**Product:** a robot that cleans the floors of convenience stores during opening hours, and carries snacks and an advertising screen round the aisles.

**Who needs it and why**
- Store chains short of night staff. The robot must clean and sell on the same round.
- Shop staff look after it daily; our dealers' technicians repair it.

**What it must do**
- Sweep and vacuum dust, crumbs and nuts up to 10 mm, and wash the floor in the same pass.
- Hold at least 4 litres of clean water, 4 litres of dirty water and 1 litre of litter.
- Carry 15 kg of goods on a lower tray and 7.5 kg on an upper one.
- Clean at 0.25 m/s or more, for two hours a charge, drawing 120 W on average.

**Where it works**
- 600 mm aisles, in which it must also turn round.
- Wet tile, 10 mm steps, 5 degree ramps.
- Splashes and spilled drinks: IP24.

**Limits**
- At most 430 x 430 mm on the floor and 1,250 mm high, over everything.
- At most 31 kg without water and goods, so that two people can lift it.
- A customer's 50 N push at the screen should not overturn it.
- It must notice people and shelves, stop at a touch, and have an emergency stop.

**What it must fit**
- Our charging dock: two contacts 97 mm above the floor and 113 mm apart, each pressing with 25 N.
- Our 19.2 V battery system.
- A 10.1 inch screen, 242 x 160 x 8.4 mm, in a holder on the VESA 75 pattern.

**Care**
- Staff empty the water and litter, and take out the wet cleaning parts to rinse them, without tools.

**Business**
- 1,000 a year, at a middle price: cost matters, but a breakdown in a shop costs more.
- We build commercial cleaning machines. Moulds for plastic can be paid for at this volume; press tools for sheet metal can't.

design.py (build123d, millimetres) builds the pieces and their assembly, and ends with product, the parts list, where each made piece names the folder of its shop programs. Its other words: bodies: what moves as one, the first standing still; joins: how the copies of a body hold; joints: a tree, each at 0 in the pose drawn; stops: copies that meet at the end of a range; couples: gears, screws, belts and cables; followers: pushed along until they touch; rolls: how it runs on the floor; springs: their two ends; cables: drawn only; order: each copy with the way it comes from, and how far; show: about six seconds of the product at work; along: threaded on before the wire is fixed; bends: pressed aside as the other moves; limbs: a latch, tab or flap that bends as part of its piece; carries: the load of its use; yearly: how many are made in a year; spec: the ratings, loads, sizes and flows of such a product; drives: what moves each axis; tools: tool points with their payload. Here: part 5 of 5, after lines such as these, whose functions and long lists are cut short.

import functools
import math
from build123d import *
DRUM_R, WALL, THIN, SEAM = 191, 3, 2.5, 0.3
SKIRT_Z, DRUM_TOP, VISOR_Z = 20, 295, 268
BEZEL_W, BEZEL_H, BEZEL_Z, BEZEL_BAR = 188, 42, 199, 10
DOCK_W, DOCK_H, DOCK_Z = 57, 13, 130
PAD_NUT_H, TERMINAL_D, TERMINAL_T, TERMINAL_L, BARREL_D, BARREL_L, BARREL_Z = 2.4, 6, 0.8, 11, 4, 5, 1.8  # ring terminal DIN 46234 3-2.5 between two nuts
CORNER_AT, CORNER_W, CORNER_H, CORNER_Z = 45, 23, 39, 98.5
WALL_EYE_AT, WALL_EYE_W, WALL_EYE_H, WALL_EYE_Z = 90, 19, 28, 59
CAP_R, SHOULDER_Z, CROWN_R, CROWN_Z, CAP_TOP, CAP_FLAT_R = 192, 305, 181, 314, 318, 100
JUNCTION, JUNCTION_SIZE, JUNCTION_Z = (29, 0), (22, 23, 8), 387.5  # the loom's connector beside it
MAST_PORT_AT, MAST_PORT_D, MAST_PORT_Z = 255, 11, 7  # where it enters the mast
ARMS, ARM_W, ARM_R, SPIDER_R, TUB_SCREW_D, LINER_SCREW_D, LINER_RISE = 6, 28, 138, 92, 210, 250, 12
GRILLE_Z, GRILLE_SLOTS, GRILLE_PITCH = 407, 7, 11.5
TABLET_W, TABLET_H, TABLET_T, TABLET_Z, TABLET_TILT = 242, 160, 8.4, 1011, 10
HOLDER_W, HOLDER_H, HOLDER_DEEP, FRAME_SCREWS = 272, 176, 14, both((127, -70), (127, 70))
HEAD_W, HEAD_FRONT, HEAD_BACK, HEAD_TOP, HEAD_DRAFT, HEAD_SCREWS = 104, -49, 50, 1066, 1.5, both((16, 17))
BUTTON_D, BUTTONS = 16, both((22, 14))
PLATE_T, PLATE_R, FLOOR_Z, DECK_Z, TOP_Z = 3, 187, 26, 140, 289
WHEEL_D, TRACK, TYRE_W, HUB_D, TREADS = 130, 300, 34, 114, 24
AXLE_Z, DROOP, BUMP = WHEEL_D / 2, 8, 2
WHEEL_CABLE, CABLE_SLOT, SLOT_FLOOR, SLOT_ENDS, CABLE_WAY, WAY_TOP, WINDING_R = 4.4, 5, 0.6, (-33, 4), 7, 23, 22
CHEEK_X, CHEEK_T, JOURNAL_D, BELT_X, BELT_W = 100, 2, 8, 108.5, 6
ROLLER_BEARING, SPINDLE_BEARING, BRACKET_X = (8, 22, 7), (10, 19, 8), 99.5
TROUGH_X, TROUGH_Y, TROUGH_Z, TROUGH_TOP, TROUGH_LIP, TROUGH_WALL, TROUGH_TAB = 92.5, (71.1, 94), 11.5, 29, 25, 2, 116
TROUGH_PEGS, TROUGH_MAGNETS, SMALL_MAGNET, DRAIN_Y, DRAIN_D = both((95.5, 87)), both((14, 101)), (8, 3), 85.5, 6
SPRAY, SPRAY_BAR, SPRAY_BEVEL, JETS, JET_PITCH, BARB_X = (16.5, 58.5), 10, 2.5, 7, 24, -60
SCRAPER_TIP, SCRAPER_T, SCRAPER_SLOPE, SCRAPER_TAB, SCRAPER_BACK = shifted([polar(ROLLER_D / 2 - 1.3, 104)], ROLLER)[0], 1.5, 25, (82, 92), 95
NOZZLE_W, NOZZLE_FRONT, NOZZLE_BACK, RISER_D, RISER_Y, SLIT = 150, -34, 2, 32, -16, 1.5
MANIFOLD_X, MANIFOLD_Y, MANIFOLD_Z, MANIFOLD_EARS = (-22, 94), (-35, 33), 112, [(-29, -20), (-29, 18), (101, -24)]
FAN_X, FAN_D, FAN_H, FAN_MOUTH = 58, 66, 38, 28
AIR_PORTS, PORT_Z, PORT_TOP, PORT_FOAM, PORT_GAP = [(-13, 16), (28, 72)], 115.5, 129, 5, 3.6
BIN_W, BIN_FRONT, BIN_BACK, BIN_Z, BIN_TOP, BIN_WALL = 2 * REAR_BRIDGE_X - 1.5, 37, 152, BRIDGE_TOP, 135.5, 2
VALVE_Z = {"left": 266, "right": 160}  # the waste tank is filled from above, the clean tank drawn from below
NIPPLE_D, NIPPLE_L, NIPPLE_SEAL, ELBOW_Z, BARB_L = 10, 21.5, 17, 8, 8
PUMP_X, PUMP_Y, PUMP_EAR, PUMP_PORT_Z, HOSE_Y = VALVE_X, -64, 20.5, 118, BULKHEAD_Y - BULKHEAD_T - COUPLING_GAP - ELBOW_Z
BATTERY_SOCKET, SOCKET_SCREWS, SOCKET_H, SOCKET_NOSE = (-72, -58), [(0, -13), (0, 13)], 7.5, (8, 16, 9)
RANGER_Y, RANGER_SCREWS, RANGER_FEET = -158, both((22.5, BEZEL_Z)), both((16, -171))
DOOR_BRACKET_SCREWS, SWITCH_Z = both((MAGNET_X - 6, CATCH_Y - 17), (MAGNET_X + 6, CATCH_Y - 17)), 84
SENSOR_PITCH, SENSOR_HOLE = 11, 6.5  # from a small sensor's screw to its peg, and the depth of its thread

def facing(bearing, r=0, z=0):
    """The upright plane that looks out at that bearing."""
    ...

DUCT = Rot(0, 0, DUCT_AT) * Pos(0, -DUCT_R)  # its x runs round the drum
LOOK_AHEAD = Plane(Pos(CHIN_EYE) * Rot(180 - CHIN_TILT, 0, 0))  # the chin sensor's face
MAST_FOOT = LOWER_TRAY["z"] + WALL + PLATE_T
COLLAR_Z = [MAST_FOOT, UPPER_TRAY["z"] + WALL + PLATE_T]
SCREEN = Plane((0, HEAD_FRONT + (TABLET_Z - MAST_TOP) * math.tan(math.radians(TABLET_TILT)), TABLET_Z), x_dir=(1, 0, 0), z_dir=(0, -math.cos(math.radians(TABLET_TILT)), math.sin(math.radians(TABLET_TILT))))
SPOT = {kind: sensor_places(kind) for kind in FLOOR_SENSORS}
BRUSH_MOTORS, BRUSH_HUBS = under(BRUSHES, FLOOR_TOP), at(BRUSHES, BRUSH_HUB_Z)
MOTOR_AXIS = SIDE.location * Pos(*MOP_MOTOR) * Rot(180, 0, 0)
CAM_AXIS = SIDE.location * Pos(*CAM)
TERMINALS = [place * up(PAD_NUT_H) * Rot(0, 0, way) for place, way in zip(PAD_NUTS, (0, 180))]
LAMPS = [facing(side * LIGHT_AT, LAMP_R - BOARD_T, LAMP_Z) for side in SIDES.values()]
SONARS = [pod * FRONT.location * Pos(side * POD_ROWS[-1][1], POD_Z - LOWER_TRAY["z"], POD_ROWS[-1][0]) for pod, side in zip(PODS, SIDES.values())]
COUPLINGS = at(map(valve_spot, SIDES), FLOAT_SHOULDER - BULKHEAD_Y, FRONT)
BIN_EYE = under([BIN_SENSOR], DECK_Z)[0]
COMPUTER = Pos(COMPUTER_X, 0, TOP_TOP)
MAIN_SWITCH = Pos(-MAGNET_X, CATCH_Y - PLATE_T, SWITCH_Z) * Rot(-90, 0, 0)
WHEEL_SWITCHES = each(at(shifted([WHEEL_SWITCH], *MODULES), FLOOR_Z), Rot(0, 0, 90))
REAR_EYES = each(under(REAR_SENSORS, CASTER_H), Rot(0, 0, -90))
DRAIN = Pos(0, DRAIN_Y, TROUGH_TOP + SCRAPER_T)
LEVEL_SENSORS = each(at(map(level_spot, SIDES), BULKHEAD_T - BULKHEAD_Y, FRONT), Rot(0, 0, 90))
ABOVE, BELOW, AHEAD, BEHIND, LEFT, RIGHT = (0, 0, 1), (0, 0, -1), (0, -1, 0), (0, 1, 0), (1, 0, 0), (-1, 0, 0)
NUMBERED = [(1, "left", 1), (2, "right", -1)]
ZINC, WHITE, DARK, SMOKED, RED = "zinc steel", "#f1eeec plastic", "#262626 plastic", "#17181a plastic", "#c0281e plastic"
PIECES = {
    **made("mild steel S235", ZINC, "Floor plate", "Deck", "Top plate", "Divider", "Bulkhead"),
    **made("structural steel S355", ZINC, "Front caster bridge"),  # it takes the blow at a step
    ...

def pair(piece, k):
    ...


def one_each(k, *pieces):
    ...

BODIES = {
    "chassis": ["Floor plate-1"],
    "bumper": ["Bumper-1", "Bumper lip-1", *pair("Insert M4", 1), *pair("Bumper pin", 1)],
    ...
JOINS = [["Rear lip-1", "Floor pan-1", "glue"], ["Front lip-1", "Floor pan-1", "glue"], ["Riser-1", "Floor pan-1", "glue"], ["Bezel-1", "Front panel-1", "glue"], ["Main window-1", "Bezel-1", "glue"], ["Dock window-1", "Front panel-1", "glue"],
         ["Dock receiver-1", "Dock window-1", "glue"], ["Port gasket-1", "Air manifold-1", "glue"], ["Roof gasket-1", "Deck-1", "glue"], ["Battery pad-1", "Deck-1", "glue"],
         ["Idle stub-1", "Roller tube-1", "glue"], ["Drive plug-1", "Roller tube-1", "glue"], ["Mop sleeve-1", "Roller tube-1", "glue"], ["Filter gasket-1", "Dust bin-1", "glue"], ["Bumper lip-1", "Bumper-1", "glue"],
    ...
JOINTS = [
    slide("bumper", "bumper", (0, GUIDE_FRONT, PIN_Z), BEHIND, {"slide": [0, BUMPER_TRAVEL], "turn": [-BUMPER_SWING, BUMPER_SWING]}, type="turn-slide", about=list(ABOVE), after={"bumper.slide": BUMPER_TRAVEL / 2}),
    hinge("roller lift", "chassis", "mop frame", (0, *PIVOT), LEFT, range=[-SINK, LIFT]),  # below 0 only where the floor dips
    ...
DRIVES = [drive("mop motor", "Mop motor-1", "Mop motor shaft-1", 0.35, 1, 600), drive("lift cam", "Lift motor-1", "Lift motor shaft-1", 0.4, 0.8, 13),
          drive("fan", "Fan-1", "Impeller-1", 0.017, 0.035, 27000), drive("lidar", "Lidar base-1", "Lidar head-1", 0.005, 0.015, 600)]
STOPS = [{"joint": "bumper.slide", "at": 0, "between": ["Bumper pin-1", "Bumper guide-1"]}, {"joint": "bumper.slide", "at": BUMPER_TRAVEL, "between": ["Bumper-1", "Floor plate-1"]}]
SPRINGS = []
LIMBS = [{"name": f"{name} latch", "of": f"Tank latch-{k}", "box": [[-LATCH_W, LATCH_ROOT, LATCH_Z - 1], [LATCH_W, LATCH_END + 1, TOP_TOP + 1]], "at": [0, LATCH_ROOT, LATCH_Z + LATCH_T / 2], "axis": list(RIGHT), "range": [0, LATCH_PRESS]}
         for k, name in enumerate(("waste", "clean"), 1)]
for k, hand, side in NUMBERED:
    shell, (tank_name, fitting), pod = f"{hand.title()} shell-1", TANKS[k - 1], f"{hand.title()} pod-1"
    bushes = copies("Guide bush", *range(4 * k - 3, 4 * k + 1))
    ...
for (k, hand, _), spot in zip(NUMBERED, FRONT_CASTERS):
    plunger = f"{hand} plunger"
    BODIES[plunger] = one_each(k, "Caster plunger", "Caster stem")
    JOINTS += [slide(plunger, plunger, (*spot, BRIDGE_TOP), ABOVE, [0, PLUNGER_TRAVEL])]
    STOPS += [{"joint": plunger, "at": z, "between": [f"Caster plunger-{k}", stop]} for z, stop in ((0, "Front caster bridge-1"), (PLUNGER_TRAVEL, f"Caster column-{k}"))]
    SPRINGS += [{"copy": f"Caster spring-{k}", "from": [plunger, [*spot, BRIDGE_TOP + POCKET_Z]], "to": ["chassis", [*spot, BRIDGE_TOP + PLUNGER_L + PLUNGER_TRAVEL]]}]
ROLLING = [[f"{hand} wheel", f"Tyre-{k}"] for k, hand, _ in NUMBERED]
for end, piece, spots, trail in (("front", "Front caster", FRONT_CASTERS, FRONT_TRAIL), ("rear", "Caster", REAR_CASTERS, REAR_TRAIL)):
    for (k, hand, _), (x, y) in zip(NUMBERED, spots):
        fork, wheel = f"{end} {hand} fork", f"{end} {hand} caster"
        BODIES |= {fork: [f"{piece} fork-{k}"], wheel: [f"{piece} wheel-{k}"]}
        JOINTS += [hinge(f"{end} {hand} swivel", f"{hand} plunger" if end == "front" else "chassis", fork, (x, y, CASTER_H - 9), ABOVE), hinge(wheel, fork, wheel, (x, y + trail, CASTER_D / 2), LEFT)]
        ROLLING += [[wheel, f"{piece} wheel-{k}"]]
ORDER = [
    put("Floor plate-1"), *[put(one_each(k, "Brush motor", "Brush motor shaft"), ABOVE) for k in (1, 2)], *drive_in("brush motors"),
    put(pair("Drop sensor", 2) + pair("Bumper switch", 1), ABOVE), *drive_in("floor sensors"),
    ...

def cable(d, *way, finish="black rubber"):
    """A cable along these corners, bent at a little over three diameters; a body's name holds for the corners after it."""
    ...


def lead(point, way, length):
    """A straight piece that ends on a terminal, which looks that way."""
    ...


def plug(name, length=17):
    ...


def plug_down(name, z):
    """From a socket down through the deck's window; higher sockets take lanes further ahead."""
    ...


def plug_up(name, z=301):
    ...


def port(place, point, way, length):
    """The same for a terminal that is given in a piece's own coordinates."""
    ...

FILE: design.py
def side_cables(k, hand, side):
    flip = lambda x, y, z: (side * x, y, z)
    front_drop, side_drop, bumper, wheel = SPOT["Drop sensor"][k - 1], SPOT["Drop sensor"][k + 1], SPOT["Bumper switch"][k - 1], WHEEL_SWITCHES[k - 1]
    corner_eye, wall_eye = facing(side * CORNER_AT, 182, CORNER_Z).location, facing(side * WALL_EYE_AT, 182, WALL_EYE_Z).location
    pump, in_slot = Pos(side * PUMP_X, PUMP_Y, DECK_Z), AXLE_Z + SLOT_FLOOR + WHEEL_CABLE / 2
    return [
        cable(WHEEL_CABLE, f"{hand} carrier", *lead(flip(TRACK / 2 + 2, 0, AXLE_Z + WINDING_R), BELOW, AXLE_Z + WINDING_R - in_slot)[::-1], flip(124.5, 0, in_slot), flip(107.5, 0, 85), flip(107.5, -26, 85),
              "chassis", flip(104, -46, 58), flip(88, -84, 46), flip(88, -115, 62), *lead(flip(30, -122, DECK_Z - 20), BELOW, 30)),
        cable(3, *plug_down(f"{hand} brush", 100), flip(110, -130, 98), *port(BRUSH_MOTORS[k - 1], (0, 0, -52), BELOW, 16)),
        cable(3, *plug_down(f"{hand} pump", 92), flip(88, -106, 84), flip(98, -94, 54), *port(pump, (0, 0, -70), BELOW, 16)),
        cable(3, *plug_down(f"{hand} sensors", 118), flip(56, -167, 106), *port(front_drop, (2, 0, 12), ABOVE, 16)),
        cable(3, *port(front_drop, (SENSOR_PITCH + 6, 0, 7), LEFT, 14)[::-1], flip(96, -150, 90), *port(corner_eye, (-side * 9, 0, 0), (-side, 0, 0), 12)),
        cable(3, *port(corner_eye, (side * 9, 0, 0), (side, 0, 0), 14)[::-1], flip(166, -72, 72), *port(side_drop, (SENSOR_PITCH, 0, 12), ABOVE, 18)),
        cable(3, *port(side_drop, (0, 0, 12), ABOVE, 18)[::-1], *port(wall_eye, (-side * 9, 0, 0), (-side, 0, 0), 6)),
        cable(3, *port(wall_eye, (side * 9, 0, 0), (side, 0, 0), 10)[::-1], flip(178, 42, 62), flip(170, 70, 64), flip(112, 134, 64), flip(78, 162, 67), *port(REAR_EYES[k - 1], (5, side * 5, 6), (0, side, 0), 20)),
        cable(3, *plug_down(f"{hand} switches", 86), flip(61, -119, 84), flip(56, -114, 62), *port(bumper, (-5, 0, 19), RIGHT, 12)),
        cable(3, *port(bumper, (SENSOR_PITCH, side * 5, 14), (0, side, 0), 8)[::-1], flip(104, -80, 36), flip(110, -42, 33), *port(wheel, (0, side * 5, 5.5), (0, side, 0), 10.5)),
        cable(3, *plug(f"{hand} level", 20), *port(LEVEL_SENSORS[k - 1], (5, 0, 8), ABOVE, 26)),
        cable(3, *plug(f"{hand} lamp", 24), flip(104, -136, 272), *port(LAMPS[k - 1].location, (0, 0, -6), BELOW, 13)),
        cable(2.5, *port(LOOK_AHEAD.location, (side * 6, 7, -3), BEHIND, 15)[::-1], flip(76, -146, 385), *port(SONARS[k - 1], (0, 0, -5.5), BELOW, 16)),
        cable(6, *port(COUPLINGS[k - 1], (0, -15, ELBOW_Z), AHEAD, VALVE_Z[hand] - 15 - PUMP_PORT_Z)[::-1], flip(PUMP_X, PUMP_Y - 23, PUMP_PORT_Z), finish="clear")]


def pad_lead(side):
    """To the ring terminal on a pad's stud."""
    return port(TERMINALS[side < 0], (TERMINAL_L, 0, BARREL_Z), LEFT, 12)


def to_main_switch(z0, z1):
    """Along the right shell and round the wheel to the switch's second pole."""
    return [(-116, -128, z0), (-165, -74, z0), (-178, -36, z1), (-178, 30, z1), (-168, 71, z1), *port(MAIN_SWITCH, (0, SWITCH_Z - z1, -22), BELOW, 13)]


def by_duct(*points):
    return [(DUCT * Pos(p)).position for p in points]


LANES = {"stop": 7.5, "tablet": 2.8, "tray": -2.2, "speaker": -6.8}  # across the chimney and the stand's connector


def up_duct(name):
    return by_duct((-1.8, LANES[name], 301), (-1.8, LANES[name], JUNCTION_Z), (JUNCTION[0] - JUNCTION_SIZE[0] / 2, LANES[name], JUNCTION_Z))


def from_junction(name, length):
    return by_duct(*lead((JUNCTION[0] + JUNCTION_SIZE[0] / 2, LANES[name], JUNCTION_Z), LEFT, length))[::-1]


def into_mast(name, length, aside, top):
    """From the stand's connector over the tray plate, through the collar's port and up the mast."""
    start, corner = from_junction(name, length)
    port_plane = facing(MAST_PORT_AT, 0, MAST_FOOT + MAST_PORT_Z)
    return [start, corner, corner + (DUCT * Pos(0, 24, -1.5)).position - DUCT.position, *[port_plane.from_local_coords((aside, z, out)) for z, out in ((0, 60), (0, 0), (top - port_plane.origin.Z, 0))]]


# Rails. Battery, 19.2 V (21.9 V on charge): through its socket and the main switch, a 16 A breaker behind the door; a 20 A fuse backs it up.
#   Charge, 4 A: from the pads through the main switch's second pole, a 7 A fuse, a MOSFET that the controller can open, a shunt and two diodes, which keep the pads dead. The controller reads pads and shunt.
#   Motor rail, 19.2 V, 9 A, 16 A at the peak: precharged through 22 ohms, then closed by the stop relay, whose coil current passes the stop button's first contact.
#   The button's second contact feeds the precharge and the wheel driver's enable, and the controller reads it and the rail: a welded relay is seen, and drives nothing.
#   12 V, 3 A, step-down: computer, tablet, stop relay, wheel driver's logic. 5 V, 3 A, step-down: sensors and lamps. 3.3 V: controller and CAN. They stay on at a stop.
# Wheel motors with their encoders: wheel driver (motor rail, CAN), which holds the robot on a slope and shorts the windings at a stop; one cable through each axle.
# Roller (5 A fuse, 10 A plug), brushes and pumps (1 A fuses): one MOSFET each, with a shared shunt for jams. Lift and its limit switches: H-bridge, 1 A fuse. Fan: its own driver, 5 A fuse and PWM.
# Drop, corner and wall sensors: one loom a side, a line each. Bumper and wheel switches: one loom a side. Level and bin sensors, dock receiver, lamps: a socket each.
# Lidar, depth camera, speaker: the computer's USB. Speaker, chin sensor with the sonars, tablet, stop and pause buttons: up the cap's chimney to the stand's connector.
CABLES = [
    *[one for row in NUMBERED for one in side_cables(*row)],
    cable(6, (BATTERY_SOCKET[0] - 7.5, -45, 136), (-178, -45, 136), (-178, 24, 132), (-150, 58, 128), *port(MAIN_SWITCH, (5, -11, -8), AHEAD, 30)),
    cable(6, *plug_down("battery", 116), (-114, -134, 118), (-160, -76, 120), (-178, -30, 122), (-178, 24, 122), (-164, 60, 120), *port(MAIN_SWITCH, (-5, -11, -17), AHEAD, 24)),
    cable(3.5, *plug_down("left pad", 124), (86, -152, 112), *pad_lead(1)),
    cable(3.5, *pad_lead(-1)[::-1], *to_main_switch(102, 80), finish=RED),
    cable(3.5, *plug_down("right pad", 108), *to_main_switch(107, 88), finish=RED),
    cable(3, *plug("bin", 26), (-64.8, -138.6, 150), (-64.8, -138.6, 136), (-58, -104, 136), (-58, -24, 136), *port(BIN_EYE, (0, 5, 4), BEHIND, 20)),
    cable(5, *plug_down("driver power", 128), (-40, -131.4, 128)),
    cable(3.5, *plug_down("driver bus", 128), (40, -131.4, 128)),
    cable(3, *plug_down("dock", 112), (61, -167, 112), *lead((15, -180, DOCK_Z - DOCK_H / 2), BELOW, 12)),
    cable(4, *plug_down("fan", 116), (88, -110, 106), (88, -44, 100), *lead((FAN_X + 18, 0, 80), LEFT, 16)),
    cable(3, *plug_down("lift", 96), (88, -112, 86), (88, -26, 74), (28, -28, 60), *port(CAM_AXIS, (0, 0, BRACKET_X - PLATE_T - 55), BELOW, 12)),
    cable(4, *plug_down("roller", 100), (-88, -108, 84), (-88, -29, 72), (-34, -29, 72), "mop frame", *port(MOTOR_AXIS, (0, 17, CHEEK_X - 68), BEHIND, 16)),
    cable(6, *lead((-PUMP_X, PUMP_Y + 23, PUMP_PORT_Z), BEHIND, 19)[::-1], (-76, -22, 96), "mop frame", *lead((BARB_X, SPRAY[0] - SPRAY_BAR / 2 - 11, SPRAY[1]), AHEAD, 22), finish="clear"),
    cable(6, *lead((PUMP_X, PUMP_Y + 23, PUMP_PORT_Z), BEHIND, DRAIN_Y - PUMP_Y - 23)[::-1], "mop frame", *port(DRAIN, (5 + BARB_L, 0, 5), LEFT, 95), finish="clear"),
    cable(5, *plug_up("computer"), *port(COMPUTER, (-22, -50, 8), AHEAD, 25)),
    cable(4, *lead((36, RANGER_Y - 11, BEZEL_Z + 11), ABOVE, 30)[::-1], (60, -136, 274), (60, -136, 301), *port(COMPUTER, (22, -50, 8), AHEAD, 30)),
    cable(4, *lead((10, -22, CAP_TOP - 6), BELOW, 13)[::-1], (COMPUTER * Pos(-31, -22, 7)).position),
    cable(3.5, *plug_up("stop"), (-76, -70, 301), (-76, 30, 301), *up_duct("stop")),
    cable(4.5, *plug_up("tablet"), (-82, -74, 301), (-82, 30, 301), *up_duct("tablet")),
    cable(3.5, *plug_up("tray"), (-88, -78, 301), (-88, 30, 301), *up_duct("tray")),
    cable(3, *port(COMPUTER, (-31, 36, 8), RIGHT, 40)[::-1], (0, 84, 301), *up_duct("speaker")),
    cable(4.5, *into_mast("tablet", 17, 2, TABLET_Z), SCREEN.from_local_coords((0, 0, HOLDER_DEEP - TABLET_T))),
    cable(3.5, *into_mast("stop", 12, -2.5, 975), *lead((BUTTONS[1][0] - 3, BUTTONS[1][1], HEAD_TOP - 30), BELOW, 20)),
    cable(3, *lead((BUTTONS[1][0] + 3, BUTTONS[1][1], HEAD_TOP - 30), BELOW, 12)[::-1], *lead((*BUTTONS[0], HEAD_TOP - 30), BELOW, 12)),
    cable(3.5, *from_junction("tray", 24), (-146, 8, 385), (-142, -56, 385), (-60, -135, 385), *port(LOOK_AHEAD.location, (0, 3, -6), BELOW, 18)),
    cable(3, *from_junction("speaker", 12), *by_duct((52, -34, 385)), (-90, 120, 385), (-40, 148, 385), (110, 110, 385), (152, 68, 392), *lead((170, 42, GRILLE_Z), BEHIND, 10))]


FLOWS = [{"of": "air", "bar": 0.04, "in": [0, RISER_Y, SKIRT_Z - 3], "out": [0, BIN_FRONT + 30, PORT_Z + 6], "bore": 12},
         {"of": "air", "bar": 0.04, "in": [FAN_X, BIN_FRONT + 1, PORT_Z + 6], "out": [FAN_X, 0, MANIFOLD_Z - 4], "bore": 12},
         {"of": "water", "bar": 0.5, "in": [BARB_X, SPRAY[0] - 14, SPRAY[1]], "out": [0, SPRAY[0] + 3, SPRAY[1] - 3], "bore": 0.8},
         {"of": "water", "bar": 0.3, "in": [0, DRAIN_Y, TROUGH_TOP - 12], "out": [11, DRAIN_Y, TROUGH_TOP + SCRAPER_T + 5], "bore": 3}]


def sweeping(mm, seconds):
    turns = 360 * seconds
    return {"roll": mm, "left brush": -2.5 * turns, "right brush": 2.5 * turns, "mop motor": 4 * turns, "fan": 6 * turns, "lidar": 2 * turns}


product = {
    "name": "Store floor-cleaning robot with display trays",
    "yearly": 1000,
    "pieces": PIECES,
    "bodies": BODIES,
    "joins": JOINS,
    "joints": JOINTS,
    "stops": STOPS,
    "springs": SPRINGS,
    "limbs": LIMBS,
    "bends": [one_each(k, "Buffer", "Carrier") for k in (1, 2)],
    "couples": [{"follows": "mop roller", "drive": "mop motor", "between": ["Roller pulley-1", "Motor pulley-1"], "belt": "Belt-1"}],
    "followers": [{"joint": "roller lift", "between": ["Lift cheek-1", "Lift cam-1"], "toward": -1}],
    "drives": DRIVES,
    "rolls": {"along": list(AHEAD), "wheels": ROLLING},
    "tools": [{"on": f"{level} liner-1", "at": [0, 0, z + LINER_RISE + THIN], "payload_kg": kg} for level, z, kg in (("Lower", COLLAR_Z[0], 15), ("Upper", COLLAR_Z[1], 7.5))],
    "carries": [{"on": ["Lower liner-1"], "newtons": 147}, {"on": ["Upper liner-1"], "newtons": 74}],
    "cables": CABLES,
    "order": ORDER,
    "show": [{"light": True, "seconds": 0.3}, {"move": sweeping(600, 2), "seconds": 2, "steady": True}, {"move": {"lift cam": 180, "lidar": 2160}, "seconds": 1},
             {"move": {"roll": 0, "lidar": 3600}, "seconds": 2}, {"move": {"lift cam": 0, "lidar": 4320}, "seconds": 1}],
    "spec": {"size": [390, 390, 1100], "grams": 27500, "volts": 19.2, "watts": 120, "ip": 24, "run_hours": 2, "mates": [["Tablet bracket-1", "VESA 75"]], "flows": FLOWS,
             "loads": [{"on": pad, "newtons": 25, "way": list(BEHIND)} for pad in pair("Charging pad", 1)]},  # the dock's push
}
